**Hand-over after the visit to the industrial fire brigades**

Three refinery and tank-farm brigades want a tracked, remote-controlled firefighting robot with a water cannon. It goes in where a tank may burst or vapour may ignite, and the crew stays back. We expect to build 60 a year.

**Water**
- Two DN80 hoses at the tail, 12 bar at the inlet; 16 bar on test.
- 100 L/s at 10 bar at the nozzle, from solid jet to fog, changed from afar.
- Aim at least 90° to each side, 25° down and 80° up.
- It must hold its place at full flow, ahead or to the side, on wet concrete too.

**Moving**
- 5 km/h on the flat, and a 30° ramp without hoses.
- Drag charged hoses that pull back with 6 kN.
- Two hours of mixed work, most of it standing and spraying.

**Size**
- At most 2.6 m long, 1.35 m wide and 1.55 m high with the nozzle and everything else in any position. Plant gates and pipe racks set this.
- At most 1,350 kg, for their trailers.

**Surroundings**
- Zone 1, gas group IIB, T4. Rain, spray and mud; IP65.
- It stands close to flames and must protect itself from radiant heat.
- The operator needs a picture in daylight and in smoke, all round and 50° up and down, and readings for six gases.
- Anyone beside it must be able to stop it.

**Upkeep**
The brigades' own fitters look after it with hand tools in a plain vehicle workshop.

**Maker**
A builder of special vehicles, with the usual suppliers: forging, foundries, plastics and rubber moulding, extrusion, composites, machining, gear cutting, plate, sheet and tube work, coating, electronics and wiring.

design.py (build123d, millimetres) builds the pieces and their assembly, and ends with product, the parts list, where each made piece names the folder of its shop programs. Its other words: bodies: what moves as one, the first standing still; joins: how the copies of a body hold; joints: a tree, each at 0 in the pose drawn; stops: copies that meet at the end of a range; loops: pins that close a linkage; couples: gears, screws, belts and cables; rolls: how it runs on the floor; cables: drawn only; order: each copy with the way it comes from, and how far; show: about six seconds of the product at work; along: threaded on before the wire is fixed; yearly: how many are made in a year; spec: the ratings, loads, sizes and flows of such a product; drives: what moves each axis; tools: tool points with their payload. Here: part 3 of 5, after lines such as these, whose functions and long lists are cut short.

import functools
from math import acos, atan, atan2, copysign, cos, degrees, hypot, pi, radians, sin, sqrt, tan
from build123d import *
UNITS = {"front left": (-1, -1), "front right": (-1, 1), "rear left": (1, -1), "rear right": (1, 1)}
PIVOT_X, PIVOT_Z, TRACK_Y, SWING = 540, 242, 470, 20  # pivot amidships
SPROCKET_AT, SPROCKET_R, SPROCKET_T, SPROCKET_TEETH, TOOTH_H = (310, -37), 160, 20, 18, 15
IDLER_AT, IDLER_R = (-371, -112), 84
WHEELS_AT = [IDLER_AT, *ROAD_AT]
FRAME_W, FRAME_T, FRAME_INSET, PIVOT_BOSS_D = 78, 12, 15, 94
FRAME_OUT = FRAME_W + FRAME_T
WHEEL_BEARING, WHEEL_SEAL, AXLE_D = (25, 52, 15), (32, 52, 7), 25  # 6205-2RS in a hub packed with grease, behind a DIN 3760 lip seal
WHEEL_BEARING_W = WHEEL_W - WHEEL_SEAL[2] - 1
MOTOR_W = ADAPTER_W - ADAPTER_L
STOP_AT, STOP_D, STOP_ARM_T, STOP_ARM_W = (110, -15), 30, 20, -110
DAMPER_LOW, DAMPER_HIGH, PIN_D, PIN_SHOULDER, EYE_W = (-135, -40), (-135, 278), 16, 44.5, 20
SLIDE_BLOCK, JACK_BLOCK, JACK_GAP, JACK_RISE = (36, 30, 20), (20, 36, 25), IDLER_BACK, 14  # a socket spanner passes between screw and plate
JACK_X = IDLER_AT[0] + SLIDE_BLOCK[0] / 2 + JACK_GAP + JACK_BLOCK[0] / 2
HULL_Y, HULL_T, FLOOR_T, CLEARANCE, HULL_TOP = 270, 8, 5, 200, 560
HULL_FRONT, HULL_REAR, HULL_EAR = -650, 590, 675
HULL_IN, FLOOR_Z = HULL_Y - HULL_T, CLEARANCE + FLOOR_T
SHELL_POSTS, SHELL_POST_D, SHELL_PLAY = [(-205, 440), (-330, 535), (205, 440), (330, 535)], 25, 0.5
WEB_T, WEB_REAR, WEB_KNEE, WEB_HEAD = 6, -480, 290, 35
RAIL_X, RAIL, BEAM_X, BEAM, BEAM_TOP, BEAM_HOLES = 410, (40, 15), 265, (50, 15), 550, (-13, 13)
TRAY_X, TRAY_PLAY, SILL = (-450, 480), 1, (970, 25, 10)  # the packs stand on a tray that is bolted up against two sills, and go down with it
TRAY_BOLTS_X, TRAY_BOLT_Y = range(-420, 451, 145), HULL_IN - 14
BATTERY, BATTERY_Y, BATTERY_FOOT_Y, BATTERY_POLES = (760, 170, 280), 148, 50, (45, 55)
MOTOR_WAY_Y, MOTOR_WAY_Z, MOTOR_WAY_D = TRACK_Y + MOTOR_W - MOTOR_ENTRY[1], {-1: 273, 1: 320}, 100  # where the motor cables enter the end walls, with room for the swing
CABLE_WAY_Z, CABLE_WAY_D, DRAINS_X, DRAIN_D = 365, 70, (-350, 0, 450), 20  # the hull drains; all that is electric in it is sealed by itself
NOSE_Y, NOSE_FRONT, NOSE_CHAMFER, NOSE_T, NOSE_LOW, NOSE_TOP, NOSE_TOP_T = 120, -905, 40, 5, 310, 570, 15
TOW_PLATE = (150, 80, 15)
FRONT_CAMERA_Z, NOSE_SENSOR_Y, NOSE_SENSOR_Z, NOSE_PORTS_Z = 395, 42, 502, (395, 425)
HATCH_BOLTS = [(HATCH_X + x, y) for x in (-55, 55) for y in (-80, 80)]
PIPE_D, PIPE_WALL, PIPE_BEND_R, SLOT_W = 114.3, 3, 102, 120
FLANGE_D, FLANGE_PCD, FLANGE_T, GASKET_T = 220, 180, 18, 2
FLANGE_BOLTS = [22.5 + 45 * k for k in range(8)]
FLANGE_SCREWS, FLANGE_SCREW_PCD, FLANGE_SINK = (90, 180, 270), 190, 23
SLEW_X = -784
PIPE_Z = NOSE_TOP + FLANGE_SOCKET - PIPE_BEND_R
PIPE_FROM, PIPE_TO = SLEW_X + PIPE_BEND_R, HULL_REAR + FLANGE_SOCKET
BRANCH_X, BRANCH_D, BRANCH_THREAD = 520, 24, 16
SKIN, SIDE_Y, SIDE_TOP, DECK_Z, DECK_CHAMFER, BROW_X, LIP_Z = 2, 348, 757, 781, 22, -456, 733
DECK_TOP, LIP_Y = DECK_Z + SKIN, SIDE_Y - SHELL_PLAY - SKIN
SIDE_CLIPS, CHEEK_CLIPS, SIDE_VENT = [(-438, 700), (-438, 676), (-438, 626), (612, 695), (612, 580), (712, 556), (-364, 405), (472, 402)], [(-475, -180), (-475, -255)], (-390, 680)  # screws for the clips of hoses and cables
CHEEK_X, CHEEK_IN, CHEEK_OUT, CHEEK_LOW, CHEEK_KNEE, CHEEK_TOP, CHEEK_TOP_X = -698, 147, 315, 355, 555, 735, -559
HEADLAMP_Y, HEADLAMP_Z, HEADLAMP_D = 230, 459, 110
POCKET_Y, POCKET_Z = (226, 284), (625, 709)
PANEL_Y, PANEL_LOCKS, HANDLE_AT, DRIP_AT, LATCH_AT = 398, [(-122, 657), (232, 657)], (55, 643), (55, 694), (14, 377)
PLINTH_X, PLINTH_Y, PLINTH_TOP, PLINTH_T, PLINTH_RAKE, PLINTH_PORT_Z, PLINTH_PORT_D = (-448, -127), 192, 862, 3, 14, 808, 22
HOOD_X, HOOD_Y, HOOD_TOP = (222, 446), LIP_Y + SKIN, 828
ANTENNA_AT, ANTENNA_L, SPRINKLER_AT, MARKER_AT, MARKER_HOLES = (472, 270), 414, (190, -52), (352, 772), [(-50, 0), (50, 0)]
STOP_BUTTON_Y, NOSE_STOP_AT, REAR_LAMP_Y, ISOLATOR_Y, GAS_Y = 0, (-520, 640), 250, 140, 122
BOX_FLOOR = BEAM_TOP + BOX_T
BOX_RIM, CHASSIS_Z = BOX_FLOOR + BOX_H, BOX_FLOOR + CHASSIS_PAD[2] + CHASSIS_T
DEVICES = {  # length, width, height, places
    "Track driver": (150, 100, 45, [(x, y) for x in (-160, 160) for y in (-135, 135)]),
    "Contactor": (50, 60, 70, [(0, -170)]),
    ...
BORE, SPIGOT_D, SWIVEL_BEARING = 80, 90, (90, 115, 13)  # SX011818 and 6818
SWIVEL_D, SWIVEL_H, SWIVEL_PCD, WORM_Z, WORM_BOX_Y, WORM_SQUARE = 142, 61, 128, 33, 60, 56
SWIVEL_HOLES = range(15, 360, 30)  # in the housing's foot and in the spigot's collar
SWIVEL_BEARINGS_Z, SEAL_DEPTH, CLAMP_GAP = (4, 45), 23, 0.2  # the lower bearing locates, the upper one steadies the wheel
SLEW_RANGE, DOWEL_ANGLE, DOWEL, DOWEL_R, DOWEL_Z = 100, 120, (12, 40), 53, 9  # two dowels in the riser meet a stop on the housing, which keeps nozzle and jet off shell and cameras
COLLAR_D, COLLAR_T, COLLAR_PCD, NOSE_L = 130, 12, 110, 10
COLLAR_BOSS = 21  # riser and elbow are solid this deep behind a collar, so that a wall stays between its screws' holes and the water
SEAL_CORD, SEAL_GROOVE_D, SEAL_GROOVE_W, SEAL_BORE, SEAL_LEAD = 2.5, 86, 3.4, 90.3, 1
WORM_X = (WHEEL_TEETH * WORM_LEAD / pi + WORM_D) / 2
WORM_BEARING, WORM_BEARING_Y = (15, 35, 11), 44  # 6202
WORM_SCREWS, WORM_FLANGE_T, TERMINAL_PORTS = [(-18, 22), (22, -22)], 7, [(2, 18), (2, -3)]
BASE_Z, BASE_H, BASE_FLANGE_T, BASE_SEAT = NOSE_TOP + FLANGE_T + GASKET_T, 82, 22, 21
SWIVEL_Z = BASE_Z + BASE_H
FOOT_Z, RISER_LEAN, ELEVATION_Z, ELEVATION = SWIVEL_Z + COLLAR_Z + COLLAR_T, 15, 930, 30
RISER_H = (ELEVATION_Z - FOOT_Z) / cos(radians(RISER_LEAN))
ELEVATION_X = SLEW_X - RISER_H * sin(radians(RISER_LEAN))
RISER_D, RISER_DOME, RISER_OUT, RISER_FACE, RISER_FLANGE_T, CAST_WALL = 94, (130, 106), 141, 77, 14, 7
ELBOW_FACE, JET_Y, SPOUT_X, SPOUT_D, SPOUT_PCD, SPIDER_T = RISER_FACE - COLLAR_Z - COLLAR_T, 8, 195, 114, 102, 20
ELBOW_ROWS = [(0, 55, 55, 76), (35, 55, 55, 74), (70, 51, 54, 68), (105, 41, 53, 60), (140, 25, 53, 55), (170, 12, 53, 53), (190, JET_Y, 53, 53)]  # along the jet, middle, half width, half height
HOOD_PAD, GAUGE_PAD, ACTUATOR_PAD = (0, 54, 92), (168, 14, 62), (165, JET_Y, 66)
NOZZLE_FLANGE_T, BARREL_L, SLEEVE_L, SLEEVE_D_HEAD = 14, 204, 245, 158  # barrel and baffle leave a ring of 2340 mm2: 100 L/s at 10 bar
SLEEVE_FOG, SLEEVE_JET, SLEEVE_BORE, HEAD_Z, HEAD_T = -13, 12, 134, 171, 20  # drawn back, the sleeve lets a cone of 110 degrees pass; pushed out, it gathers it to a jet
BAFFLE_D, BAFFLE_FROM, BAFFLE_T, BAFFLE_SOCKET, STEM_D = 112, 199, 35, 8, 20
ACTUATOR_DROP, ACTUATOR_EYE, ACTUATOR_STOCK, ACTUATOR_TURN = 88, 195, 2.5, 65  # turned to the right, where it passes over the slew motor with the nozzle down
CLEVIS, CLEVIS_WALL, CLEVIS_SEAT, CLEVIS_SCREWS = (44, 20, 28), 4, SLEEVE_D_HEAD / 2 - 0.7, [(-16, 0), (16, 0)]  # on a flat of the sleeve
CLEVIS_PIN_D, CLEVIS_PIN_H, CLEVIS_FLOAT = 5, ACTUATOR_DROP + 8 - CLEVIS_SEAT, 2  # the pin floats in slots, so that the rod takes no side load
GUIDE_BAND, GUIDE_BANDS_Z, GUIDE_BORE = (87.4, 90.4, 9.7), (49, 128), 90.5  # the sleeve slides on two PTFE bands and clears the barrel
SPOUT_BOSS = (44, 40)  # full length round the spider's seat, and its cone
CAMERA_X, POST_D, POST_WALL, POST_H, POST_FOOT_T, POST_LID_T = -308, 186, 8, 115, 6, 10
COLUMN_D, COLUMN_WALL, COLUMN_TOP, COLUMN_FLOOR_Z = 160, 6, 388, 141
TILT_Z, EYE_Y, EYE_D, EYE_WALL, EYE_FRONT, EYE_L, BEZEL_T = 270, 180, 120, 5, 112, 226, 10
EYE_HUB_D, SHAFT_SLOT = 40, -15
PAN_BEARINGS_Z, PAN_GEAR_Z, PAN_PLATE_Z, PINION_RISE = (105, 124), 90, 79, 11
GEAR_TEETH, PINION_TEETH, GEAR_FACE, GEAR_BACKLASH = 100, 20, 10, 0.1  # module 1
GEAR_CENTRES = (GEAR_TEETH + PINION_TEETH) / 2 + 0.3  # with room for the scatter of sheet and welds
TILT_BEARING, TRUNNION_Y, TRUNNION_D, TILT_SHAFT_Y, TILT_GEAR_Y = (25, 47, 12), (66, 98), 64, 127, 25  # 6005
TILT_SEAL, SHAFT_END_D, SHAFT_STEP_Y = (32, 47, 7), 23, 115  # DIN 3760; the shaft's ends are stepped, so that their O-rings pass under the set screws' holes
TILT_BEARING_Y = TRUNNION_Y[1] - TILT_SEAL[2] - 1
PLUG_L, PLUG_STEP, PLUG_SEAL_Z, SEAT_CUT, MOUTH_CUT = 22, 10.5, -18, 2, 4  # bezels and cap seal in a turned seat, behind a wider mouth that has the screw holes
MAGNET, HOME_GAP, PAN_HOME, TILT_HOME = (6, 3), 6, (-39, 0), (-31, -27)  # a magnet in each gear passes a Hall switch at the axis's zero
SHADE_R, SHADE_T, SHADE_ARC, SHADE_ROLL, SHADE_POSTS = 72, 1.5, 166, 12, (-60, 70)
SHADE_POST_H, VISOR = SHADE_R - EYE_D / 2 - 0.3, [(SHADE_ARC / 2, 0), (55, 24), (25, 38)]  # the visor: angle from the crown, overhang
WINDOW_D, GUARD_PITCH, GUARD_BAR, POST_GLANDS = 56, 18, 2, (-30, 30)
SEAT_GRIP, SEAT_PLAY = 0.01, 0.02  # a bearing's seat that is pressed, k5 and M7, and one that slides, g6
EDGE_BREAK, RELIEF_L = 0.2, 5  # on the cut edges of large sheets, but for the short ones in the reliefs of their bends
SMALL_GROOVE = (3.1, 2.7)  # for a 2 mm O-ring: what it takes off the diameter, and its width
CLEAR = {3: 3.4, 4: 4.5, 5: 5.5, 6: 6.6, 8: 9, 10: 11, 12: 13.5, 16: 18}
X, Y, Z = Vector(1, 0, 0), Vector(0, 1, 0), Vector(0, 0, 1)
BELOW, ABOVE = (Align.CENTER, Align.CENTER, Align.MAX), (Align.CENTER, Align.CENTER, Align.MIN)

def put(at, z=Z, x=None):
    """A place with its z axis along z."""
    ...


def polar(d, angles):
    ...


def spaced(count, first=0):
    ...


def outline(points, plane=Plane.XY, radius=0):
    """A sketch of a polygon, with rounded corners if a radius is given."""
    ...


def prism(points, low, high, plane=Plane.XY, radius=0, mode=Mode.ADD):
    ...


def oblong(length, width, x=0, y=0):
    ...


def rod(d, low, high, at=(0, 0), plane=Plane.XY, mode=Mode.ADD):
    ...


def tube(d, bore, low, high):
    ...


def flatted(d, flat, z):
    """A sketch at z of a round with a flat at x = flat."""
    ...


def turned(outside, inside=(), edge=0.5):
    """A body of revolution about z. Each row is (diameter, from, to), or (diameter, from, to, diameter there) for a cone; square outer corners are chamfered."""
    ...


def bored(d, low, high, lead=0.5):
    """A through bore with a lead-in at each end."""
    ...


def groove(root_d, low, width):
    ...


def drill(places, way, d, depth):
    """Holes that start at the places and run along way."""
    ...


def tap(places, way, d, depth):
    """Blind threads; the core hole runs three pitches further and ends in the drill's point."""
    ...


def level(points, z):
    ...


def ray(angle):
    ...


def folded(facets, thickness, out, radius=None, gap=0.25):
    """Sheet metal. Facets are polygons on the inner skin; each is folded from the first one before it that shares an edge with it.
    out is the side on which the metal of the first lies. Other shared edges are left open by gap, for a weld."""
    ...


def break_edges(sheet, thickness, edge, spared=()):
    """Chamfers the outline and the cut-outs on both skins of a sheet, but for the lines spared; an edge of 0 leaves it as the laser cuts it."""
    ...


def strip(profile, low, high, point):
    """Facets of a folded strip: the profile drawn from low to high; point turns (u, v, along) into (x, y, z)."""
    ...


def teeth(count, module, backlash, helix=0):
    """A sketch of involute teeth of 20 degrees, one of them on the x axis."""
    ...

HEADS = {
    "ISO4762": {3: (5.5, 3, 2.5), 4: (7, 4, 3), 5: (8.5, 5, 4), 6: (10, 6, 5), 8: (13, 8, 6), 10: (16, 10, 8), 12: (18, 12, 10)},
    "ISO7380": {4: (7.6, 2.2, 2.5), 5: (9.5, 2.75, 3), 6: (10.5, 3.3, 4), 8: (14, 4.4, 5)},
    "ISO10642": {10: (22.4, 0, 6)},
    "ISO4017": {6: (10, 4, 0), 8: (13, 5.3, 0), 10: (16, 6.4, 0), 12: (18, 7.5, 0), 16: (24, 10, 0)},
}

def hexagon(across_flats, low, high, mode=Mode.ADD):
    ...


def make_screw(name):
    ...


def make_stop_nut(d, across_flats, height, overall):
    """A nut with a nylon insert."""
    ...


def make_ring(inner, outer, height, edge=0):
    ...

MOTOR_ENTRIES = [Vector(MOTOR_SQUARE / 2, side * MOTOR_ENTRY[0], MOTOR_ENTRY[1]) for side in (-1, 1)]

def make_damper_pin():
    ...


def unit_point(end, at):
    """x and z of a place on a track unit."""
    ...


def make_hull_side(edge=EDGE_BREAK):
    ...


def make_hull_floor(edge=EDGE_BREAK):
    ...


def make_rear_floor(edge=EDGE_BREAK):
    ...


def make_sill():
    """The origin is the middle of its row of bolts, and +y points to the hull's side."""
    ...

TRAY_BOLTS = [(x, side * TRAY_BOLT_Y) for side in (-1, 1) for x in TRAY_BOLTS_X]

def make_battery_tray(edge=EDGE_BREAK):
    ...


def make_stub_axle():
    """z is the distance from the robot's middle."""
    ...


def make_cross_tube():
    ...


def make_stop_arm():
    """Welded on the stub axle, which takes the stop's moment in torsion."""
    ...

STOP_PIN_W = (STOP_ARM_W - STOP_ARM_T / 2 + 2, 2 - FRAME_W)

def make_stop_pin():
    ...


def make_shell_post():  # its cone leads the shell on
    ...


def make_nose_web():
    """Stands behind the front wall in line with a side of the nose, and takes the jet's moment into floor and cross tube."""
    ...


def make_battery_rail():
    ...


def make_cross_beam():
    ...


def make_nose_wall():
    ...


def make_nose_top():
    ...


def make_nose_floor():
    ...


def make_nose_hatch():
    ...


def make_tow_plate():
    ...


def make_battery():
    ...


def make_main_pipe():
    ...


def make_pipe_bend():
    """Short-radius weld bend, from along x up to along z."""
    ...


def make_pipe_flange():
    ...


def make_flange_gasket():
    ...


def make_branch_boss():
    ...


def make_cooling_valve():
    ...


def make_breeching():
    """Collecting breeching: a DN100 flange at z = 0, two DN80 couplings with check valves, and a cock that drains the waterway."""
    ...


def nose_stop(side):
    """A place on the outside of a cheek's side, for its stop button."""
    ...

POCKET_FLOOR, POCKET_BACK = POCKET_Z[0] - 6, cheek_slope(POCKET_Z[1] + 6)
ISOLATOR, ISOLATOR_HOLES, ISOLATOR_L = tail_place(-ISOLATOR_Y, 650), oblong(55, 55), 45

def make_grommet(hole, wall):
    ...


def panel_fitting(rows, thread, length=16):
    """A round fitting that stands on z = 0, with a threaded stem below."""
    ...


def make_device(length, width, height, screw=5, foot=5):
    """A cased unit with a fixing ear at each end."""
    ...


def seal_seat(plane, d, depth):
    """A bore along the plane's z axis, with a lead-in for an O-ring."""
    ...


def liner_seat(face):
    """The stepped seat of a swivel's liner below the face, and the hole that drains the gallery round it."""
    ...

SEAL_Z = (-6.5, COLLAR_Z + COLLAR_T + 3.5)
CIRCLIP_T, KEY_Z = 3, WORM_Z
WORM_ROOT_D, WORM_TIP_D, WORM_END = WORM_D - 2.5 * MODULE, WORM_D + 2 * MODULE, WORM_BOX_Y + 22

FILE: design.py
def worm_flange(way):
    """The square flange and pilot that close the worm's bore; z = 0 is the housing's face."""
    prism(oblong(WORM_SQUARE, WORM_SQUARE), 0, WORM_FLANGE_T, radius=4)
    rod(WORM_BEARING[1] - 0.1, WORM_BEARING_Y + WORM_BEARING[2] + 0.1 - WORM_BOX_Y, 0)
    drill([(x, -way * z, 0) for x, z in WORM_SCREWS], Z, CLEAR[6], WORM_FLANGE_T)


def make_worm_cap():
    with BuildPart() as cap:
        worm_flange(-1)
        rod(26, -6, -2, mode=Mode.SUBTRACT)
    return cap.part


def make_slew_motor():
    with BuildPart() as motor:
        worm_flange(1)
        rod(36, WORM_FLANGE_T, 32)
        prism(oblong(76, 76), 32, 58, radius=10)
        turned([(78, 58, 167), (78, 167, 173, 66)], edge=0)
        rod(24.1, -5, 28, mode=Mode.SUBTRACT)
    return motor.part


def make_elevation_motor():
    with BuildPart() as motor:
        worm_flange(1)
        turned([(44, WORM_FLANGE_T, 114), (44, 114, 118, 36)], edge=0)
        rod(24.1, -5, 28, mode=Mode.SUBTRACT)
    return motor.part


def make_worm_motor_shaft():  # hollow output with a flat
    with BuildPart() as shaft:
        rod(24, 1, 27.9)
        extrude(flatted(12.04, 5.02, 0), amount=WORM_END - WORM_BOX_Y, mode=Mode.SUBTRACT)
    return shaft.part


# The riser is drawn as it is cast: x across the robot, y up along its lean, z along the pull.
RISER_FOOT = Plane((0, 0, 0), x_dir=X, z_dir=(0, cos(radians(RISER_LEAN)), sin(radians(RISER_LEAN))))
RISER_HEAD = Plane((RISER_FACE, RISER_H, 0), x_dir=RISER_FOOT.y_dir, z_dir=-X)
RISER_PAD = Plane((RISER_OUT, RISER_H - 45, 0), x_dir=RISER_FOOT.z_dir, z_dir=RISER_FOOT.y_dir).offset(66)
RISER_SCREWS = [a for a in SWIVEL_HOLES if abs(a - 90 - RISER_LEAN) > 30]
DOWELS = [RISER_FOOT.location * put(way * DOWEL_R + Z * DOWEL_Z, way) for side in (-1, 1) for way in [ray(radians(90 + side * DOWEL_ANGLE))]]


def riser_duct(d, before=0, after=0):
    """The riser's waterway: three bends and a straight."""
    turn, first, second, third = radians(75), 60, 70, 52
    knee = Vector(RISER_OUT - second, RISER_H - third)
    leave, meet = Vector(first, 0) + ray(pi - turn) * first, knee + ray(-turn) * second
    lift = Vector(0, (meet.Y - leave.Y) - (meet.X - leave.X) / tan(turn))
    with BuildPart(mode=Mode.PRIVATE) as duct:
        with BuildLine() as path:
            Line((0, -before), lift)
            CenterArc(Vector(first, 0) + lift, first, 180, -degrees(turn))
            Line(leave + lift, meet)
            CenterArc(knee, second, -degrees(turn), degrees(turn))
            CenterArc((RISER_OUT - third, knee.Y), third, 0, 90)
            Line((RISER_OUT - third, RISER_H), (RISER_FACE - after, RISER_H))
        with BuildSketch(Plane.XZ.offset(before)):
            Circle(d / 2)
        sweep(path=path.wire())
    return duct.part


def riser_dome(wall=0):
    """The chamber over the riser's foot, or with wall the room inside."""
    r, top = RISER_DOME[0] / 2 - wall, RISER_DOME[1] - wall
    with BuildPart(mode=Mode.PRIVATE) as dome:
        with BuildSketch() as half:
            with BuildLine():
                Polyline((0, top), (0, 30), (r - 22, 30), (r, 52 if wall else 32), (r, top - r + 12))
                RadiusArc((r, top - r + 12), (14, top - 0.6), 12 - r)
                Line((14, top - 0.6), (0, top))
            make_face()
        revolve(axis=Axis.Y)
    return dome.part


def riser_room(before=0, after=0):
    """The riser's waterway as cast."""
    with BuildPart(mode=Mode.PRIVATE) as room:
        add([riser_duct(BORE, before, after), riser_dome(CAST_WALL)])
        add(RISER_FOOT * make_ring(BORE - 1, SWIVEL_D, COLLAR_BOSS), mode=Mode.SUBTRACT)  # a wall stays round the seal's seat and over the collar's screws
    return room.part


def riser_body(stock=0):
    """The riser's outside before it is machined; stock lies on its two ends."""
    with BuildPart(mode=Mode.PRIVATE) as body:
        add([riser_duct(RISER_D, 5), riser_dome()])
        revolve(outline([(0, -20 - stock), (69, -20 - stock), (69, 34), (63, 56), (0, 56)]), Axis.Y)
        revolve(outline([(RISER_FACE - stock, RISER_H + y) for y in (0, SWIVEL_D / 2)] + [(RISER_FACE + RISER_FLANGE_T + x, RISER_H + r) for x, r in ((0, SWIVEL_D / 2), (1, 59), (3, 57), (12, 57), (18, 52), (24, 40), (24, 0))]), Axis((0, RISER_H, 0), X))
        with Locations((RISER_FACE + 19, RISER_H - SWIVEL_D / 2 + 4)):  # fills the crotch under the flange
            Sphere(17)
        loft([outline(oblong(92, 30), RISER_PAD.offset(-54), 12), outline(oblong(62, 22), RISER_PAD, 8)])
    return body.part


def make_riser():
    with BuildPart() as riser:
        add(riser_body())
        split(bisect_by=RISER_FOOT)
        add(riser_room(40, 20), mode=Mode.SUBTRACT)
        seal_seat(RISER_FOOT, SPIGOT_D + 0.1, NOSE_L + 1)
        rod(SWIVEL_D + 4, 0, 16, plane=RISER_HEAD, mode=Mode.SUBTRACT)  # with room for the cutter
        liner_seat(RISER_HEAD)
        tap([RISER_FOOT.from_local_coords(at) for at in polar(COLLAR_PCD, SWIVEL_HOLES)], RISER_FOOT.z_dir, 6, 12)
        drill([RISER_HEAD.from_local_coords(at) for at in polar(SWIVEL_PCD, RISER_SCREWS)], X, CLEAR[6], RISER_FLANGE_T)
        drill([RISER_HEAD.from_local_coords((*at, -11)) for at in polar(SWIVEL_PCD, RISER_SCREWS)], X, 11.5, 95)
        tap([RISER_PAD.from_local_coords((x, 0)) for x in (-20, 20)], -RISER_PAD.z_dir, 6, 10)
        with BuildPart(mode=Mode.PRIVATE) as reamed:
            turned([(0.1, -4.5, -1, DOWEL[0] - 0.2), (DOWEL[0], -1, DOWEL[1])], edge=0)
        with Locations(*DOWELS):
            add(reamed.part, mode=Mode.SUBTRACT)
    return riser.part


# The elbow is drawn as it is cast: x along the jet from the elevation axis, y toward the left side, z along the pull.
ELBOW_PORT = Plane((0, -ELBOW_FACE, 0), x_dir=X, z_dir=Y)
ELBOW_SPOUT = Plane((SPOUT_X, JET_Y, 0), x_dir=Y, z_dir=X)
ACTUATOR_SIDE = Pos(Y=JET_Y) * Rot(X=-ACTUATOR_TURN)
ACTUATOR_FOOT = Plane(ACTUATOR_SIDE * Pos(ACTUATOR_PAD[0], 0, -ACTUATOR_PAD[2]))


def elbow_loft(wall=0):
    """The elbow's bulb and spout through elliptic sections, or with wall the room inside."""
    _, middle, width, height = ELBOW_ROWS[0]
    dome = [(-(72 - wall) * cos(radians(a)), middle, (width - wall) * sin(radians(a)), (height - wall) * sin(radians(a))) for a in (8, 20, 35, 50, 70)]
    with BuildPart(mode=Mode.PRIVATE) as body:
        for x, y, half_width, half_height in dome + [(x, y, w - min(2 * wall, wall + x * wall / 180), h - min(2 * wall, wall + x * wall / 180)) for x, y, w, h in ELBOW_ROWS]:
            with BuildSketch(Plane((x, y, 0), x_dir=Z, z_dir=X)):
                Ellipse(half_height + 0.2, half_width)
        loft()
    return body.part


def pad(at, length, width, way):
    x, y, height = at
    loft([outline(oblong(length + 12, width + 12, x, y), Plane.XY.offset(way * (height - 32)), width / 2 + 5), outline(oblong(length, width, x, y), Plane.XY.offset(way * height), width / 2 - 1)])


def actuator_pad():
    """A slanted pad, with stock to face it true to the spout; its flank runs on to the parting, so that it draws."""
    near, far = [tuple(ACTUATOR_FOOT.from_local_coords((0, side * 11, -ACTUATOR_STOCK)))[1:] for side in (-1, 1)]
    with BuildPart(mode=Mode.PRIVATE) as boss:
        prism([(JET_Y - 25, -46), far, near, (near[0] - 1, 0), (JET_Y - 42, 34)], 0, SPOUT_X, Plane.YZ)
        prism([(ACTUATOR_PAD[0] + side * (23 - abs(z) / 25), side * z) for side in (-1, 1) for z in (-50, 0, 50)], -COLLAR_D, COLLAR_D, Plane.XZ, mode=Mode.INTERSECT)
    return boss.part


def elbow_body(stock=0):
    """The elbow's outside before it is machined; stock lies on its two ends."""
    with BuildPart(mode=Mode.PRIVATE) as body:
        add(elbow_loft())
        rod(COLLAR_D, -stock, 50, plane=ELBOW_PORT)
        revolve(outline([(SPOUT_X + stock, JET_Y), (SPOUT_X + stock, JET_Y + SPOUT_D / 2), (SPOUT_X - SPOUT_BOSS[0], JET_Y + SPOUT_D / 2), (SPOUT_X - sum(SPOUT_BOSS), JET_Y + 18), (SPOUT_X - sum(SPOUT_BOSS), JET_Y)]), Axis((0, JET_Y, 0), X))
        pad(HOOD_PAD, 60, 24, 1)
        pad(GAUGE_PAD, 22, 22, 1)
        add(actuator_pad())
    return body.part


def elbow_room(beyond=0):
    """The elbow's waterway as cast."""
    with BuildPart(mode=Mode.PRIVATE) as room:
        add(elbow_loft(CAST_WALL))
        rod(COLLAR_D + 2, -10, COLLAR_BOSS, plane=ELBOW_PORT, mode=Mode.SUBTRACT)
        rod(BORE, -beyond, 55, plane=ELBOW_PORT)
        rod(BORE + 2, -36, beyond, plane=ELBOW_SPOUT)
    return room.part


def make_elbow():
    with BuildPart() as elbow:
        add(elbow_body())
        add(elbow_room(1), mode=Mode.SUBTRACT)
        seal_seat(ELBOW_PORT, SPIGOT_D + 0.1, NOSE_L + 1)
        seal_seat(ELBOW_SPOUT.reverse(), SPIGOT_D + 0.1, NOSE_L + SPIDER_T)
        tap([ELBOW_PORT.from_local_coords(at) for at in polar(COLLAR_PCD, SWIVEL_HOLES)], Y, 6, 12)
        tap([ELBOW_SPOUT.from_local_coords(at) for at in polar(SPOUT_PCD, spaced(6))], -X, 6, 13)
        tap([(HOOD_PAD[0] + x, *HOOD_PAD[1:]) for x in (-18, 18)], -Z, 6, 11)
        prism(oblong(60, 40), -2 * ACTUATOR_STOCK, 0, ACTUATOR_FOOT, mode=Mode.SUBTRACT)
        tap([ACTUATOR_FOOT.from_local_coords((x, 0)) for x in (-10, 10)], ACTUATOR_FOOT.z_dir, 6, 10)
        drill([GAUGE_PAD], -Z, 10, 26)
    return elbow.part


def make_nozzle_body():
    """z = 0 is the elbow's spout."""
    with BuildPart() as body:
        turned([(SPIGOT_D, -NOSE_L, 0), (SPOUT_D, 0, NOZZLE_FLANGE_T), (SPIGOT_D - 0.1, NOZZLE_FLANGE_T, BARREL_L)], [(BORE, -NOSE_L, BARREL_L)])
        for z in NOZZLE_SEALS:
            groove(SEAL_GROOVE_D, z, SEAL_GROOVE_W)
        for z in GUIDE_BANDS_Z:
            groove(GUIDE_BAND[0], z, GUIDE_BAND[2] + 0.3)
        for z in (HEAD_CLIPS[0] - 0.15, HEAD_CLIPS[1]):  # for DIN 471 rings
            groove(86.5, z, CIRCLIP_T + 0.15)
        drill(level(polar(SPOUT_PCD, spaced(6)), 0), Z, CLEAR[6], NOZZLE_FLANGE_T)
    return body.part


NOZZLE_SEALS, HEAD_CLIPS, HEAD_SEAL_Z = (-7, HEAD_Z + 8), (HEAD_Z - CIRCLIP_T, HEAD_Z + HEAD_T + 0.1), 8


def make_guide_band():
    with BuildPart() as band:
        add(make_ring(*GUIDE_BAND))
        prism(oblong(10, 3, SPIGOT_D / 2), 0, GUIDE_BAND[2], mode=Mode.SUBTRACT)
    return band.part


def make_nozzle_head():
    """Takes the thrust of the water that the sleeve turns, so that the actuator has only friction to move."""
    with BuildPart() as head:
        turned([(SLEEVE_BORE - 0.25, 0, HEAD_T)], [(SPIGOT_D + 0.05, 0, HEAD_T)])
        groove(SLEEVE_BORE - 4, HEAD_SEAL_Z, SEAL_GROOVE_W)
    return head.part


CLEVIS_OUT = ray(radians(-90 - ACTUATOR_TURN))
CLEVIS_FLAT = Plane(CLEVIS_OUT * CLEVIS_SEAT + Z * ACTUATOR_EYE, x_dir=Z, z_dir=CLEVIS_OUT)


def make_pattern_sleeve():
    rear, floor, flare = -SLEEVE_FOG, HEAD_CLIPS[0] - SLEEVE_JET - 3, SLEEVE_L - 4.5
    with BuildPart() as sleeve:
        turned([(120, rear, 24), (120, 24, 145, 140), (SLEEVE_D_HEAD, 145, SLEEVE_L)],
               [(SPOUT_D + 1, rear, rear + 22), (GUIDE_BORE, rear + 22, floor), (SLEEVE_BORE, floor, flare), (SLEEVE_BORE, flare, SLEEVE_L, 150)], 1.5)
        prism(oblong(CLEVIS[0] + 6, 2 * CLEVIS[1]), 0, 2, CLEVIS_FLAT, mode=Mode.SUBTRACT)
        tap([CLEVIS_FLAT.from_local_coords(at) for at in CLEVIS_SCREWS], -CLEVIS_OUT, 4, 7.1)
        drill([(0, -SLEEVE_D_HEAD / 2, floor + 4)], Y, 4, 14)  # vents and drains the room behind the head
    return sleeve.part


def make_spider():
    with BuildPart() as spider:
        with BuildSketch() as star:
            Circle(16)
            with PolarLocations(SPIGOT_D / 4, 3):
                Rectangle(SPIGOT_D / 2, 10)
            fillet(star.vertices().filter_by(lambda v: hypot(v.X, v.Y) < 17), 6)
            Circle(SPIGOT_D / 2 - 0.2, mode=Mode.INTERSECT)
            Circle(CLEAR[10] / 2, mode=Mode.SUBTRACT)
        extrude(amount=SPIDER_T)
    return spider.part


STEM_L = NOSE_L + BAFFLE_FROM + BAFFLE_SOCKET


def make_stem():
    with BuildPart() as stem:
        rod(STEM_D, 0, STEM_L)
        tap([(0, 0, 0)], Z, 10, 20)
        tap([(0, 0, STEM_L)], -Z, 10, 20)
    return stem.part


def make_baffle():
    with BuildPart() as baffle:
        turned([(30, 0, 27, BAFFLE_D), (BAFFLE_D, 27, BAFFLE_T)], edge=1)
        drill([(0, 0, 0)], Z, CLEAR[10], BAFFLE_T)
        drill([(0, 0, 0)], Z, STEM_D + 0.2, BAFFLE_SOCKET)
    return baffle.part


def make_actuator_case():
    """The origin is on its pad, and x runs along the jet."""
    drop = ACTUATOR_DROP + 8 - ACTUATOR_PAD[2]
    with BuildPart() as case:
        prism(oblong(60, 22, 8), -4, 0, radius=3)
        prism(oblong(18, 22, 29), -drop, -4)
        rod(30, 20, 165, (0, -drop), Plane.YZ)
        rod(10.1, 110, 165, (0, -drop), Plane.YZ, Mode.SUBTRACT)
        drill([(x, 0, 0) for x in (-10, 10)], -Z, CLEAR[6], 4)
    return case.part


def make_actuator_rod():
    """The origin is its eye, and x runs along the jet."""
    with BuildPart() as piston:
        rod(10, ACTUATOR_PAD[0] + 124 - SPOUT_X - ACTUATOR_EYE, 8, plane=Plane.YZ)
        Hole((CLEVIS_PIN_D + 0.05) / 2)
    return piston.part


def make_clevis():
    """z = 0 is the flat on the sleeve."""
    length, width, height = CLEVIS
    with BuildPart() as clevis:
        Box(*CLEVIS, align=ABOVE)
        prism(oblong(length, width - 2 * CLEVIS_WALL), CLEVIS_WALL, height, mode=Mode.SUBTRACT)
        with BuildSketch(Plane((0, 0, CLEVIS_PIN_H), x_dir=Z, z_dir=Y)):
            SlotCenterToCenter(2 * CLEVIS_FLOAT, CLEVIS_PIN_D)
        extrude(amount=width, both=True, mode=Mode.SUBTRACT)
        drill(level(CLEVIS_SCREWS, 0), Z, CLEAR[4], CLEVIS_WALL)
    return clevis.part


CLEVIS_CLIP_Z, CLEVIS_CLIP = CLEVIS[1] / 2 + 0.3, (4, 9, 0.7)


def make_clevis_pin():
    head = -CLEVIS[1] / 2
    with BuildPart() as pin:
        turned([(8, head - 1.6, head), (CLEVIS_PIN_D - 0.06, head, CLEVIS_CLIP_Z + 2.5)], edge=0.3)
        groove(CLEVIS_CLIP[0], CLEVIS_CLIP_Z, CLEVIS_CLIP[2] + 0.05)
    return pin.part


def make_clevis_clip():
    with BuildPart() as clip:
        add(make_ring(*CLEVIS_CLIP))
        prism(oblong(6, 3.2, 3), 0, CLEVIS_CLIP[2], mode=Mode.SUBTRACT)
    return clip.part

def make_gauge():
    return panel_fitting([(16, 0, 14), (42, 14, 36)], 10, 10)


def make_sight_hood():
    """Mount for an aiming camera; the origin is midway between its screw holes."""
    with BuildPart() as hood:
        folded([[(-35, -36, 0), (35, -36, 0), (35, 64, 0), (-35, 64, 0)], [(35, 64, 0), (-35, 64, 0), (-35, 108, -12), (-5, 108, -12)]], 3, Z)
        drill([(x, 0, 0) for x in (-18, 18)], Z, CLEAR[6], 3)
    return hood.part


def make_terminal_box():
    """Stands on the slew worm's cap."""
    with BuildPart() as box:
        prism(oblong(WORM_SQUARE, WORM_SQUARE), 0, 36, radius=4)
        for at in TERMINAL_PORTS:
            rod(17, 36, 46, at)
        drill(level(WORM_SCREWS, 0), Z, CLEAR[6], 4)
        drill(level(WORM_SCREWS, 4), Z, 10.6, 32)
    return box.part


def make_junction_box():
    with BuildPart() as box:
        prism(oblong(135, 50, 10), 0, 38, radius=8)
        prism(oblong(42, 46, -78), 4, 42, radius=8)
        drill([(x, 0, 0) for x in (-20, 20)], Z, CLEAR[6], 4)
        drill([(x, 0, 4) for x in (-20, 20)], Z, 12, 34)
    return box.part


# ---------------------------------------------------------------- camera head

POST_IN, COLUMN_IN, EYE_IN = POST_D - 2 * POST_WALL, COLUMN_D - 2 * COLUMN_WALL, EYE_D - 2 * EYE_WALL
POST_LID_Z, PAN_POSTS, PAN_GEAR_PCD = POST_H - POST_LID_T, polar(146, (60, 180, 300)), 78
STEPPER_HOLES, SLIP_RING_HOLES, BRACKET_SCREWS = polar(35, spaced(4, 45)), [(0, -17), (0, 17)], [(-28, 50), (28, 50)]


def make_post_foot():
    with BuildPart() as foot:
        Cylinder(POST_D / 2 + 4, POST_FOOT_T, align=ABOVE)
        drill(level(polar(POST_D - POST_WALL, spaced(4, 45)), 0), Z, CLEAR[5], POST_FOOT_T)
        Hole(16 / 2)  # for the breather
    return foot.part


def make_breather():  # drains the camera head into the plinth
    with BuildPart() as breather:
        hexagon(19, 0, 10)
        rod(16, -POST_FOOT_T, 0)
        for low, high in ((-POST_FOOT_T, 2), (8, 10)):  # its sintered plug lies between
            rod(10, low, high, mode=Mode.SUBTRACT)
    return breather.part


def make_post_tube():
    with BuildPart() as post:
        tube(POST_D, POST_IN, POST_FOOT_T, POST_LID_Z)
        tap(level(polar(POST_D - POST_WALL, spaced(4, 45)), POST_FOOT_T), Z, 5, 13)
        for a in POST_GLANDS:
            drill([ray(radians(180 + a)) * POST_D / 2 + Z * 40], ray(radians(a)), 16, POST_WALL + 2)
    return post.part


def make_post_lid():
    """Carries the pan bearings, one from each end."""
    low, high = PAN_BEARINGS_Z
    top, seat = high + SWIVEL_BEARING[2], SWIVEL_BEARING[1] - SEAT_GRIP
    with BuildPart() as lid:
        turned([(POST_IN - 0.4, POST_LID_Z - 3, POST_LID_Z), (POST_D, POST_LID_Z, POST_H), (128, POST_H, top)], [(seat, POST_LID_Z - 3, low + SWIVEL_BEARING[2]), (107, low + SWIVEL_BEARING[2], high), (seat, high, top)])
        tap(level(PAN_POSTS, POST_LID_Z - 3), Z, 5, 7)
    return lid.part


def make_pan_spindle():
    shoulder = PAN_BEARINGS_Z[1] + SWIVEL_BEARING[2]
    with BuildPart() as spindle:
        turned([(SPIGOT_D + SEAT_GRIP, PAN_BEARINGS_Z[0], shoulder), (97, shoulder, COLUMN_FLOOR_Z), (COLUMN_IN - 0.4, COLUMN_FLOOR_Z, COLUMN_FLOOR_Z + 10)], [(64, PAN_BEARINGS_Z[0], COLUMN_FLOOR_Z + 10)])
        tap(level(polar(PAN_GEAR_PCD, spaced(4, 45)), PAN_BEARINGS_Z[0]), Z, 5, 11)
        drill(level(BRACKET_SCREWS, COLUMN_FLOOR_Z), Z, 5, 10)
    return spindle.part


def make_pan_gear():
    with BuildPart() as gear:
        extrude(teeth(GEAR_TEETH, 1, GEAR_BACKLASH), amount=GEAR_FACE, dir=Z)
        rod(96, GEAR_FACE, PAN_BEARINGS_Z[0] - PAN_GEAR_Z)
        Hole(64 / 2)
        drill(level(polar(PAN_GEAR_PCD, spaced(4, 45)), 0), Z, CLEAR[5], PAN_BEARINGS_Z[0] - PAN_GEAR_Z)
        drill([(*PAN_HOME, 0)], Z, MAGNET[0] + 0.1, PAN_BEARINGS_Z[0] - PAN_GEAR_Z)
    return gear.part


def make_tilt_gear():
    with BuildPart() as gear:
        extrude(teeth(GEAR_TEETH, 1, GEAR_BACKLASH), amount=GEAR_FACE, dir=Z)
        rod(42, GEAR_FACE, GEAR_FACE + 16)
        bored(TILT_BEARING[0] + 0.04, 0, GEAR_FACE + 16)
        drill([(21, 0, GEAR_FACE + 9)], -X, 6, 10)
        drill([(*TILT_HOME, 0)], Z, MAGNET[0] + 0.1, GEAR_FACE)
    return gear.part


def make_home_sensor():
    """z = 0 is the face of its lock nut."""
    with BuildPart() as sensor:
        rod(6, -18, PINION_RISE - HOME_GAP)
        hexagon(10, -3, 0)
    return sensor.part


def make_pinion():
    with BuildPart() as pinion:
        extrude(teeth(PINION_TEETH, 1, GEAR_BACKLASH), amount=GEAR_FACE, dir=Z)
        rod(17, -7, 0)
        Hole(8 / 2)
        drill([(8.5, 0, -3.5)], -X, 4, 6)
    return pinion.part


def make_stepper():
    with BuildPart() as motor:
        turned([(42, -70, 0), (22, 0, 2)], [(0, -70, -20), (8.1, -20, 2)])
        drill(level(STEPPER_HOLES, 0), -Z, 3, 9)
    return motor.part


def make_stepper_shaft():
    with BuildPart() as shaft:
        rod(7.98, -19.9, PINION_RISE + GEAR_FACE)
        prism(oblong(2, 8, 4.5), 3, 22, mode=Mode.SUBTRACT)
    return shaft.part


def stepper_holes(plane, thickness):
    rod(22.4, 0, thickness, plane=plane, mode=Mode.SUBTRACT)
    drill([plane.from_local_coords(at) for at in STEPPER_HOLES], plane.z_dir, CLEAR[3], thickness)


def make_pan_plate():
    with BuildPart() as plate:
        Cylinder(POST_IN / 2 - 3, 3, align=ABOVE)
        stepper_holes(Plane((GEAR_CENTRES, 0, 0)), 3)
        for places, d in ((PAN_POSTS, CLEAR[5]), ([(0, 0)], 22.4), (SLIP_RING_HOLES, 3), ([PAN_HOME], 6), ([(-30, 48), (-30, -48)], 30)):
            drill(level(places, 0), Z, d, 3)
    return plate.part


def make_slip_ring():
    with BuildPart() as ring:
        turned([(22, -34, 3), (44, 3, 8)], [(0, -34, -10), (16.1, -10, 0.1), (12.1, 0.1, 8)], 0)
        drill(level(SLIP_RING_HOLES, 3), Z, CLEAR[3], 5)
    return ring.part


def make_slip_ring_rotor():
    with BuildPart() as rotor:
        turned([(16, -9.9, 0), (12, 0, 14)], edge=0)
    return rotor.part


def make_tilt_bracket():
    """Stands on the column's floor."""
    wall, top = TILT_GEAR_Y - PINION_RISE + 3, TILT_Z - GEAR_CENTRES - COLUMN_FLOOR_Z - 10
    with BuildPart() as bracket:
        folded(strip([(wall, top + 38), (wall, 3), (58, 3)], -36, 36, lambda y, z, x: (x, y, z)), 3, -Y)
        stepper_holes(Plane((0, wall - 3, top), x_dir=Z, z_dir=Y), 3)
        drill([(TILT_HOME[1], wall - 3, top + GEAR_CENTRES + TILT_HOME[0])], Y, 6, 3)
        drill(level(BRACKET_SCREWS, 0), Z, CLEAR[5], 3)
    return bracket.part


def radial(d, z, angles):
    """Places on the skin of a tube, with z pointing outward."""
    return [put(ray(radians(a)) * d / 2 + Z * z, ray(radians(a))) for a in angles]


CAP_Z, CAP_SCREWS, BEZEL_SCREWS = COLUMN_TOP - 6, spaced(3), spaced(3, 270)


def seated_tube(d, bore, low, high):
    """A tube whose upper end is turned out for a plug, with a cone that leads the O-ring in."""
    step, floor = high - PLUG_STEP, high - PLUG_L - 1
    turned([(d, low, high)], [(bore, low, floor), (bore + SEAT_CUT, floor, step - 3), (bore + SEAT_CUT, step - 3, step, bore + MOUTH_CUT), (bore + MOUTH_CUT, step, high - 0.5), (bore + MOUTH_CUT, high - 0.5, high, bore + MOUTH_CUT + 1)], 0)


def plug_rows(bore):
    return [(bore + SEAT_CUT - 0.2, -PLUG_L, -PLUG_STEP), (bore + MOUTH_CUT - 0.2, -PLUG_STEP, 0)]


def make_column():
    with BuildPart() as column:
        seated_tube(COLUMN_D, COLUMN_IN, POST_H + 1, CAP_Z)
        drill([(0, -COLUMN_D / 2, TILT_Z)], Y, TRUNNION_D + 0.4, COLUMN_D)
        with Locations(*radial(COLUMN_D, CAP_Z - 7, CAP_SCREWS)):
            Hole(CLEAR[4] / 2, COLUMN_WALL + 2)
    return column.part


def plug_holes(d, z, angles):
    for place in radial(d, z, angles):
        tap([place.position], -Plane(place).z_dir, 4, 10)


def make_column_cap():
    with BuildPart() as cap:
        turned([*plug_rows(COLUMN_IN), (COLUMN_D, 0, COLUMN_TOP - CAP_Z)], [(114, -PLUG_L, -2), (0, -2, COLUMN_TOP - CAP_Z)], 1)
        groove(COLUMN_IN + SEAT_CUT - 4, PLUG_SEAL_Z, SEAL_GROOVE_W)
        plug_holes(COLUMN_IN + MOUTH_CUT - 0.2, -7, CAP_SCREWS)
    return cap.part


def make_trunnion():
    (low, high), floor = TRUNNION_Y, TILT_BEARING_Y - TILT_BEARING[2]
    with BuildPart() as trunnion:
        turned([(TRUNNION_D, low, high)], [(40, low, floor), (TILT_BEARING[1] - SEAT_GRIP, floor, high)])
    return trunnion.part


HUB_SCREW_Y, SHAFT_SEAL_Y, SHAFT_FLAT = TRUNNION_Y[1] + 10, TILT_SHAFT_Y - 4.5, TILT_BEARING[0] / 2 - 1
SHAFT_FLATS = (-HUB_SCREW_Y, TILT_GEAR_Y + GEAR_FACE + 9, HUB_SCREW_Y)


def make_tilt_shaft():
    with BuildPart() as shaft:
        turned([(SHAFT_END_D, -TILT_SHAFT_Y, -SHAFT_STEP_Y), (TILT_BEARING[0] - SEAT_PLAY, -SHAFT_STEP_Y, SHAFT_STEP_Y), (SHAFT_END_D, SHAFT_STEP_Y, TILT_SHAFT_Y)])
        rod(15.4, -TILT_SHAFT_Y, TILT_SHAFT_Y, mode=Mode.SUBTRACT)
        for side in (-1, 1):
            groove(SHAFT_END_D - SMALL_GROOVE[0], side * SHAFT_SEAL_Y - SMALL_GROOVE[1] / 2, SMALL_GROOVE[1])
        for z in SHAFT_FLATS:
            prism(oblong(4, 20, SHAFT_FLAT + 2), z - 6, z + 6, mode=Mode.SUBTRACT)
        with BuildSketch(Plane((0, 0, SHAFT_SLOT), x_dir=Z, z_dir=X)):  # cable way
            SlotOverall(36, 12)
        extrude(amount=20, mode=Mode.SUBTRACT)
    return shaft.part


def make_housing_hub():
    low, nose, high, bore = TILT_BEARING_Y, TRUNNION_Y[1] + 2, EYE_Y - EYE_IN / 2 + 3, TILT_BEARING[0] + 0.05
    with BuildPart() as hub:
        turned([(TILT_SEAL[0], low, nose), (EYE_HUB_D, nose, high)], [(bore, low, SHAFT_STEP_Y + 1), (bore, SHAFT_STEP_Y + 1, SHAFT_STEP_Y + 4, SHAFT_END_D + 0.1), (SHAFT_END_D + 0.1, SHAFT_STEP_Y + 4, high)])
        drill([(EYE_HUB_D / 2, 0, HUB_SCREW_Y)], -X, 6, 10)
    return hub.part


def make_camera_housing():
    """z runs forward from the tilt axis, y toward the column; the left one is drawn."""
    front = EYE_FRONT - BEZEL_T
    with BuildPart() as housing:
        seated_tube(EYE_D, EYE_IN, front - EYE_L, front)
        drill([(0, EYE_D / 2, 0)], -Y, EYE_HUB_D + 0.4, 15)
        with Locations(*radial(EYE_D, front - 7, BEZEL_SCREWS)):
            Hole(CLEAR[4] / 2, EYE_WALL + 2)
    return housing.part


def make_housing_back():
    with BuildPart() as back:
        Cylinder(EYE_D / 2 - 1, 3, align=ABOVE)
    return back.part


MODULE_SCREWS, PANE_D, PANE_T = polar(84, (0, 180)), 66, 8


def make_bezel():
    """z = 0 is the front of the housing."""
    with BuildPart() as bezel:
        turned([*plug_rows(EYE_IN), (EYE_D, 0, BEZEL_T)], [(PANE_D + 0.4, -PLUG_L, 4), (WINDOW_D, 4, BEZEL_T)], 1)
        groove(EYE_IN + SEAT_CUT - 4, PLUG_SEAL_Z, SEAL_GROOVE_W)
        plug_holes(EYE_IN + MOUTH_CUT - 0.2, -7, BEZEL_SCREWS)
        tap(level(MODULE_SCREWS, -PLUG_L), Z, 4, 9)
    return bezel.part


def make_window_guard():
    with BuildPart() as guard:
        Cylinder(WINDOW_D / 2 - 0.2, 2, align=ABOVE)
        with BuildSketch():
            with GridLocations(GUARD_PITCH, GUARD_PITCH, 3, 3):
                Rectangle(GUARD_PITCH - GUARD_BAR, GUARD_PITCH - GUARD_BAR)
            Circle(WINDOW_D / 2 - 3, mode=Mode.INTERSECT)
        extrude(amount=2, mode=Mode.SUBTRACT)
    return guard.part


@functools.cache
def make_disc(d, thickness):
    with BuildPart() as disc:
        Cylinder(d / 2, thickness, align=ABOVE)
    return disc.part


def make_camera_module():
    """z = 0 is its flange."""
    with BuildPart() as module:
        prism(oblong(96, 40), -4, 0, radius=6)
        prism(oblong(56, 56), -58, -4, radius=5)
        rod(50, -4, 16)
        drill(level(MODULE_SCREWS, 0), -Z, CLEAR[4], 4)
    return module.part


def make_shade(edge=EDGE_BREAK):
    """z runs forward, x up through its crown."""
    rear, front = EYE_FRONT - BEZEL_T - EYE_L - 22, EYE_FRONT + VISOR[-1][1]
    with BuildPart() as shade:
        revolve(Rot(Z=-SHADE_ARC / 2) * outline(oblong(SHADE_T, front - rear, SHADE_R + SHADE_T / 2, (rear + front) / 2), Plane.XZ), Axis.Z, SHADE_ARC)
        for side in (-1, 1):  # the visor's corners are cut back
            corners = [ray(radians(side * a)) * SHADE_R + Z * (EYE_FRONT + z) for a, z in VISOR]
            for a, b in zip(corners, corners[1:]):
                split(bisect_by=Plane(a, z_dir=(b - a).cross((a + b).project_to_plane(Plane.XY)) * side), keep=Keep.BOTTOM)
        drill([(SHADE_R - 1, 0, z) for z in SHADE_POSTS], X, CLEAR[5], 4)
        if edge:  # the cuts beside the visor's peak are broken last
            peak = lambda line: line.geom_type == GeomType.ELLIPSE and line.length > RELIEF_L and line.center().Z > EYE_FRONT + VISOR[1][1]
            break_edges(shade, SHADE_T, edge, shade.edges().filter_by(peak))
            chamfer(shade.edges().filter_by(peak), edge)
    return shade.part


def make_shade_post():
    with BuildPart() as post:
        turned([(12, 0, SHADE_POST_H)])
        drill([(0, 0, 0)], Z, 5, SHADE_POST_H)
    return post.part


# ---------------------------------------------------------------- places


def on_unit(unit, at, w, way=1):
    """A place on a track unit with its z axis outboard, or inboard if way is -1."""
    end, side = unit
    x, z = unit_point(end, at)
    return put((x, side * (TRACK_Y + w), z), Y * side * way, X * end)


def on_units(points, w, way=1):
    return [on_unit(unit, at, w, way) for unit in UNITS.values() for at in points]


def both_faces(points, w):
    """Places on the inboard and the outboard side of each unit, with z pointing away from the belt's middle."""
    return [on_unit(unit, at, way * w, way) for unit in UNITS.values() for at in points for way in (-1, 1)]


def upright(w):
    """Places for the flat pieces, which are the same from both sides."""
    return [on_unit(unit, (0, 0), w, -unit[0] * unit[1]) for unit in UNITS.values()]


def on_plates(places):
    """Places of skids on the inner and then the outer side plate of each unit."""
    return [plate * place for plates in zip(upright(-FRAME_W - FRAME_T / 2), upright(FRAME_W + FRAME_T / 2)) for plate in plates for place in places]


def round_hub(d, angles):
    return [(SPROCKET_AT[0] + x, SPROCKET_AT[1] + y) for x, y in polar(d, angles)]


def on_sides(points, y, way=1):
    """Places at (x, z) on the left and then the right side, with z pointing outward."""
    return [put((x, side * y, z), Y * side * way, X) for side in (-1, 1) for x, z in points]


def pattern(frames, points, z=0, way=1):
    return [frame * put((x, y, z), Z * way, X) for frame in frames for x, y in points]


def lifted(places, z):
    return [place * Pos(Z=z) for place in places]


def behind(places, thickness):
    """Places for the nuts behind a sheet."""
    return [place * put((0, 0, -thickness), -Z, X) for place in places]


def copies(piece, places):
    return [HEADING * place * piece for place in places]


def screws(name, places):
    return copies(make_screw(name), places)


HEADING, HERE, SIDES = Rot(Z=90), Location(), (-1, 1)
HULL_W, DAMPER_W = HULL_Y - TRACK_Y, (HULL_Y - TRACK_Y - FRAME_OUT) / 2
PIN_TIP = PIN_SHOULDER + EYE_W + 1
DAMPER_TIPS = [place for unit in UNITS.values() for place in (on_unit(unit, DAMPER_HIGH, HULL_W + PIN_TIP), on_unit(unit, DAMPER_LOW, -FRAME_OUT - PIN_TIP, -1))]
JACK_AT = (JACK_X, IDLER_AT[1])
JACK_AXES = [place * put((0, 0, JACK_RISE), X, Y) for place in both_faces([JACK_AT], FRAME_OUT)]
MOTORS = [on_unit(unit, SPROCKET_AT, MOTOR_W, -1) * Rot(Z=180) for unit in UNITS.values()]
MOTOR_BLANKS, MOTOR_GLANDS = [[pick((motor * put(at, X) for at in MOTOR_ENTRIES), key=lambda place: place.position.Z) for motor in MOTORS] for pick in (min, max)]
MOTOR_WAYS = [put(((HULL_FRONT if end < 0 else HULL_REAR), side * MOTOR_WAY_Y, MOTOR_WAY_Z[end]), X * end) for end, side in UNITS.values()]
HATCH_Z = NOSE_LOW - HULL_T - NOSE_T
PIPE_FLANGES = [Pos(SLEW_X, 0, NOSE_TOP), put((HULL_REAR, 0, PIPE_Z), X, Z)]
SUNK_HEAD_Z = FLANGE_T - (FLANGE_SINK - HEADS["ISO10642"][10][0]) / 2
flange_screws = lambda n, z=0: pattern([PIPE_FLANGES[n]], polar(FLANGE_SCREW_PCD, FLANGE_SCREWS), z)
BOX = Pos(0, 0, BOX_FLOOR)
HEADLAMPS = [put((CHEEK_X - SKIN, side * HEADLAMP_Y, HEADLAMP_Z), -X) for side in SIDES]
NOSE_STOPS = [nose_stop(side) for side in SIDES]
POCKETS = [Pos(0, side * sum(POCKET_Y) / 2, 0) for side in SIDES]
SPRAY_NOZZLES = [pocket * Pos(POCKET_BACK - 30, 0, POCKET_FLOOR) for pocket in POCKETS]
NOSE_FITTINGS = [put((NOSE_FRONT, y, z), -X, Z) for y, z in ((0, FRONT_CAMERA_Z), (-NOSE_SENSOR_Y, NOSE_SENSOR_Z), (NOSE_SENSOR_Y, NOSE_SENSOR_Z))]
ANTENNAS = [Pos(ANTENNA_AT[0], side * ANTENNA_AT[1], DECK_TOP) for side in SIDES]
SPRINKLER = Pos(*SPRINKLER_AT, DECK_TOP)
MARKERS = on_sides([MARKER_AT], HOOD_Y + SKIN)
FITTING_SCREWS = on_sides([(LATCH_AT[0] + x, LATCH_AT[1] - 4) for x in (-9, 9)], SIDE_Y + SKIN) + pattern([ISOLATOR], ISOLATOR_HOLES)
SHELL_SCREWS, PANEL_SCREWS = on_sides(SHELL_POSTS, SIDE_Y + SKIN), on_sides(PANEL_LOCKS, PANEL_Y + SKIN)
CLIP_SCREWS = on_sides(SIDE_CLIPS, SIDE_Y + SKIN) + [Pos(x, -side * y, CHEEK_TOP + SKIN) for side in SIDES for x, y in CHEEK_CLIPS]
GAS_DETECTOR = put((CAMERA_X, GAS_Y, PLINTH_TOP - PLINTH_T), -Z, X)

BASE = put((SLEW_X, 0, BASE_Z), Z, -X)
SWIVELS = [put((SLEW_X, 0, SWIVEL_Z), Z, -X), put((ELEVATION_X, RISER_FACE, ELEVATION_Z), -Y, -X)]
WORMS = [swivel * put((WORM_X, 0, WORM_Z), Y, -X) for swivel in SWIVELS]
worm_end = lambda swivel, side: swivel * put((WORM_X, side * WORM_BOX_Y, WORM_Z), Y * side, X)
worm_bolts = lambda swivel, side: pattern([worm_end(swivel, side)], [(x, -side * z) for x, z in WORM_SCREWS], WORM_FLANGE_T)
TERMINAL_BOX = worm_end(SWIVELS[0], -1) * Pos(Z=WORM_FLANGE_T)
WORM_BEARINGS = [worm * put((0, 0, side * WORM_BEARING_Y), Z * side) for worm in WORMS for side in SIDES]
RISER = put((SLEW_X, 0, FOOT_Z), (cos(radians(RISER_LEAN)), 0, sin(radians(RISER_LEAN))), Y)
JET = Vector(-cos(radians(ELEVATION)), 0, sin(radians(ELEVATION)))
ELBOW = put((ELEVATION_X, 0, ELEVATION_Z), JET.cross(-Y), JET)
SPOUT = ELBOW * ELBOW_SPOUT.location
ACTUATOR = ELBOW * ACTUATOR_FOOT.location
ACTUATOR_LUG = SPOUT * CLEVIS_FLAT.location
ROD_EYE = ACTUATOR_LUG * put((0, 0, CLEVIS_PIN_H), Y, X)
JUNCTION = RISER * RISER_PAD.location
MONITOR_SEALS = [swivel * Pos(Z=z + SEAL_GROOVE_W / 2) for swivel in SWIVELS for z in SEAL_Z] + [SPOUT * Pos(Z=z + SEAL_GROOVE_W / 2) for z in NOZZLE_SEALS]

CAMERA = Pos(CAMERA_X, 0, PLINTH_TOP)
TILT = CAMERA * put((0, 0, TILT_Z), Y, Z)
TILT_ENDS = [CAMERA * put((0, 0, TILT_Z), Y * side, Z) for side in SIDES]
HOUSINGS = [CAMERA * put((0, side * EYE_Y, TILT_Z), -X, Z * -side) for side in SIDES]
BEZELS = lifted(HOUSINGS, EYE_FRONT - BEZEL_T)
SHADES = [CAMERA * put((0, side * EYE_Y, TILT_Z), -X, Z) * Rot(Z=side * SHADE_ROLL) for side in SIDES]
STEPPERS = [CAMERA * Pos(GEAR_CENTRES, 0, PAN_PLATE_Z), TILT * Pos(-GEAR_CENTRES, 0, TILT_GEAR_Y - PINION_RISE)]
STEPPER_SHAFTS = [stepper * Rot(Z=180 / PINION_TEETH) for stepper in STEPPERS]
POST_GLAND_PLACES = [CAMERA * place for place in radial(POST_D, 40, [180 + a for a in POST_GLANDS])]
SWIVEL_BEARINGS, NECK_BEARINGS = [lifted(SWIVELS, z) for z in SWIVEL_BEARINGS_Z]
PAN_BEARINGS = [CAMERA * Pos(Z=z) for z in PAN_BEARINGS_Z]
WHEEL_BEARINGS, TILT_BEARINGS = both_faces(WHEELS_AT, WHEEL_BEARING_W - WHEEL_BEARING[2]), lifted(TILT_ENDS, TILT_BEARING_Y - TILT_BEARING[2])
HOME_SENSORS = [CAMERA * Pos(*PAN_HOME, PAN_PLATE_Z), TILT * Pos(*TILT_HOME, TILT_GEAR_Y - PINION_RISE)]
skin_posts = lambda r: [shade * put((r, 0, z), X) for shade in SHADES for z in SHADE_POSTS]
device = lambda name: copies(make_device(*DEVICES[name][:3]), [Pos(x, y, CHASSIS_Z) for x, y in DEVICES[name][3]])


if __name__ == "__main__":
    assembly = Compound(children=[
        HEADING * make_hull_floor(),  # Hull floor-1
        HEADING * make_rear_floor(),  # Rear floor-1
        *copies(make_sill(), [put((sum(TRAY_X) / 2, side * TRAY_BOLT_Y, FLOOR_Z), Z, X * side) for side in SIDES]),  # Sill
        *copies(make_hull_side(), [put((0, side * (HULL_Y - HULL_T / 2), 0), -Y, X) for side in SIDES]),  # Hull side
        *copies(make_cross_tube(), [put((end * PIVOT_X, 0, PIVOT_Z), Y) for end in SIDES]),  # Cross tube
        *copies(make_stub_axle(), on_units([(0, 0)], -TRACK_Y)),  # Stub axle
        *copies(make_stop_arm(), upright(STOP_ARM_W)),  # Stop arm
        *copies(make_stop_pin(), on_units([STOP_AT], STOP_PIN_W[0])),  # Stop pin
        *copies(make_damper_pin(), on_units([DAMPER_HIGH], HULL_W) + on_units([DAMPER_LOW], -FRAME_OUT, -1)),  # Damper pin
        *copies(make_shell_post(), on_sides(SHELL_POSTS, HULL_Y)),  # Shell post
        HEADING * Pos(Z=CLEARANCE) * make_battery_tray(),  # Battery tray-1
        *screws("Tray bolt, thread lock", pattern([HERE], TRAY_BOLTS, CLEARANCE, -1)),  # Tray bolt, thread lock
        *copies(make_battery_rail(), [Pos(end * RAIL_X, 0, FLOOR_Z) for end in SIDES]),  # Battery rail
        HEADING * make_nose_wall(),  # Nose wall-1
        HEADING * Pos(Z=NOSE_TOP - NOSE_TOP_T) * make_nose_top(),  # Nose top-1
        HEADING * Pos(Z=NOSE_LOW - HULL_T) * make_nose_floor(),  # Nose floor-1
        HEADING * Pos(Z=HATCH_Z) * make_nose_hatch(),  # Nose hatch-1
        *screws("Hatch bolt, thread lock", pattern([HERE], HATCH_BOLTS, HATCH_Z, -1)),  # Hatch bolt, thread lock
        *copies(make_nose_web(), [put((0, side * (NOSE_Y - WEB_T / 2), 0), -Y, X) for side in SIDES]),  # Nose web
        *copies(make_tow_plate(), [put((NOSE_FRONT + 25, 0, NOSE_LOW - HULL_T - TOW_PLATE[1] / 2), X, Y), put((HULL_REAR + TOW_PLATE[1] / 2, 0, CLEARANCE + 12), Z, Y)]),  # Tow plate
        HEADING * put((HULL_FRONT + FLOOR_T, 0, CABLE_WAY_Z), X) * make_grommet(CABLE_WAY_D, FLOOR_T),  # Hull grommet-1
        *copies(make_grommet(MOTOR_WAY_D, FLOOR_T), MOTOR_WAYS),  # Motor grommet
        *copies(make_cross_beam(), [Pos(end * BEAM_X, 0, BEAM_TOP) for end in SIDES]),  # Cross beam
        *screws("Beam screw", on_sides([(end * BEAM_X + x, BEAM_TOP - BEAM[1] / 2) for end in SIDES for x in BEAM_HOLES], HULL_Y)),  # Beam screw
        *copies(make_battery(), [Pos(0, side * BATTERY_Y, FLOOR_Z + RAIL[1]) for side in SIDES]),  # Battery
        *screws("Battery screw, thread lock", [Pos(end * RAIL_X, side * BATTERY_Y + y * BATTERY_FOOT_Y, FLOOR_Z + RAIL[1] + 6) for side in SIDES for end in SIDES for y in SIDES]),  # Battery screw, thread lock
        HEADING * put((0, 0, PIPE_Z), X, Y) * make_main_pipe(),  # Main pipe-1
        HEADING * Pos(PIPE_FROM, 0, PIPE_Z) * make_pipe_bend(),  # Pipe bend-1
        *copies(make_pipe_flange(), PIPE_FLANGES),  # Pipe flange
        *screws("Flange screw", flange_screws(0, SUNK_HEAD_Z)),  # Flange screw
        *screws("Inlet screw", flange_screws(1, SUNK_HEAD_Z)),  # Inlet screw
        *copies(make_stop_nut(10, 16, 8.4, 11.4), behind(flange_screws(1), FLOOR_T)),  # Inlet nut
        *copies(make_flange_gasket(), lifted(PIPE_FLANGES, FLANGE_T)),  # Flange gasket
        *screws("Flange bolt", pattern(PIPE_FLANGES, polar(FLANGE_PCD, FLANGE_BOLTS), FLANGE_T + GASKET_T + BASE_FLANGE_T)),  # Flange bolt
        HEADING * PIPE_FLANGES[1] * Pos(Z=FLANGE_T + GASKET_T) * make_breeching(),  # Inlet breeching-1
        HEADING * Pos(BRANCH_X, 0, PIPE_Z + PIPE_D / 2) * make_branch_boss(),  # Branch boss-1
        HEADING * Pos(BRANCH_X, 0, PIPE_Z + PIPE_D / 2 + 20) * make_cooling_valve(),  # Cooling valve-1
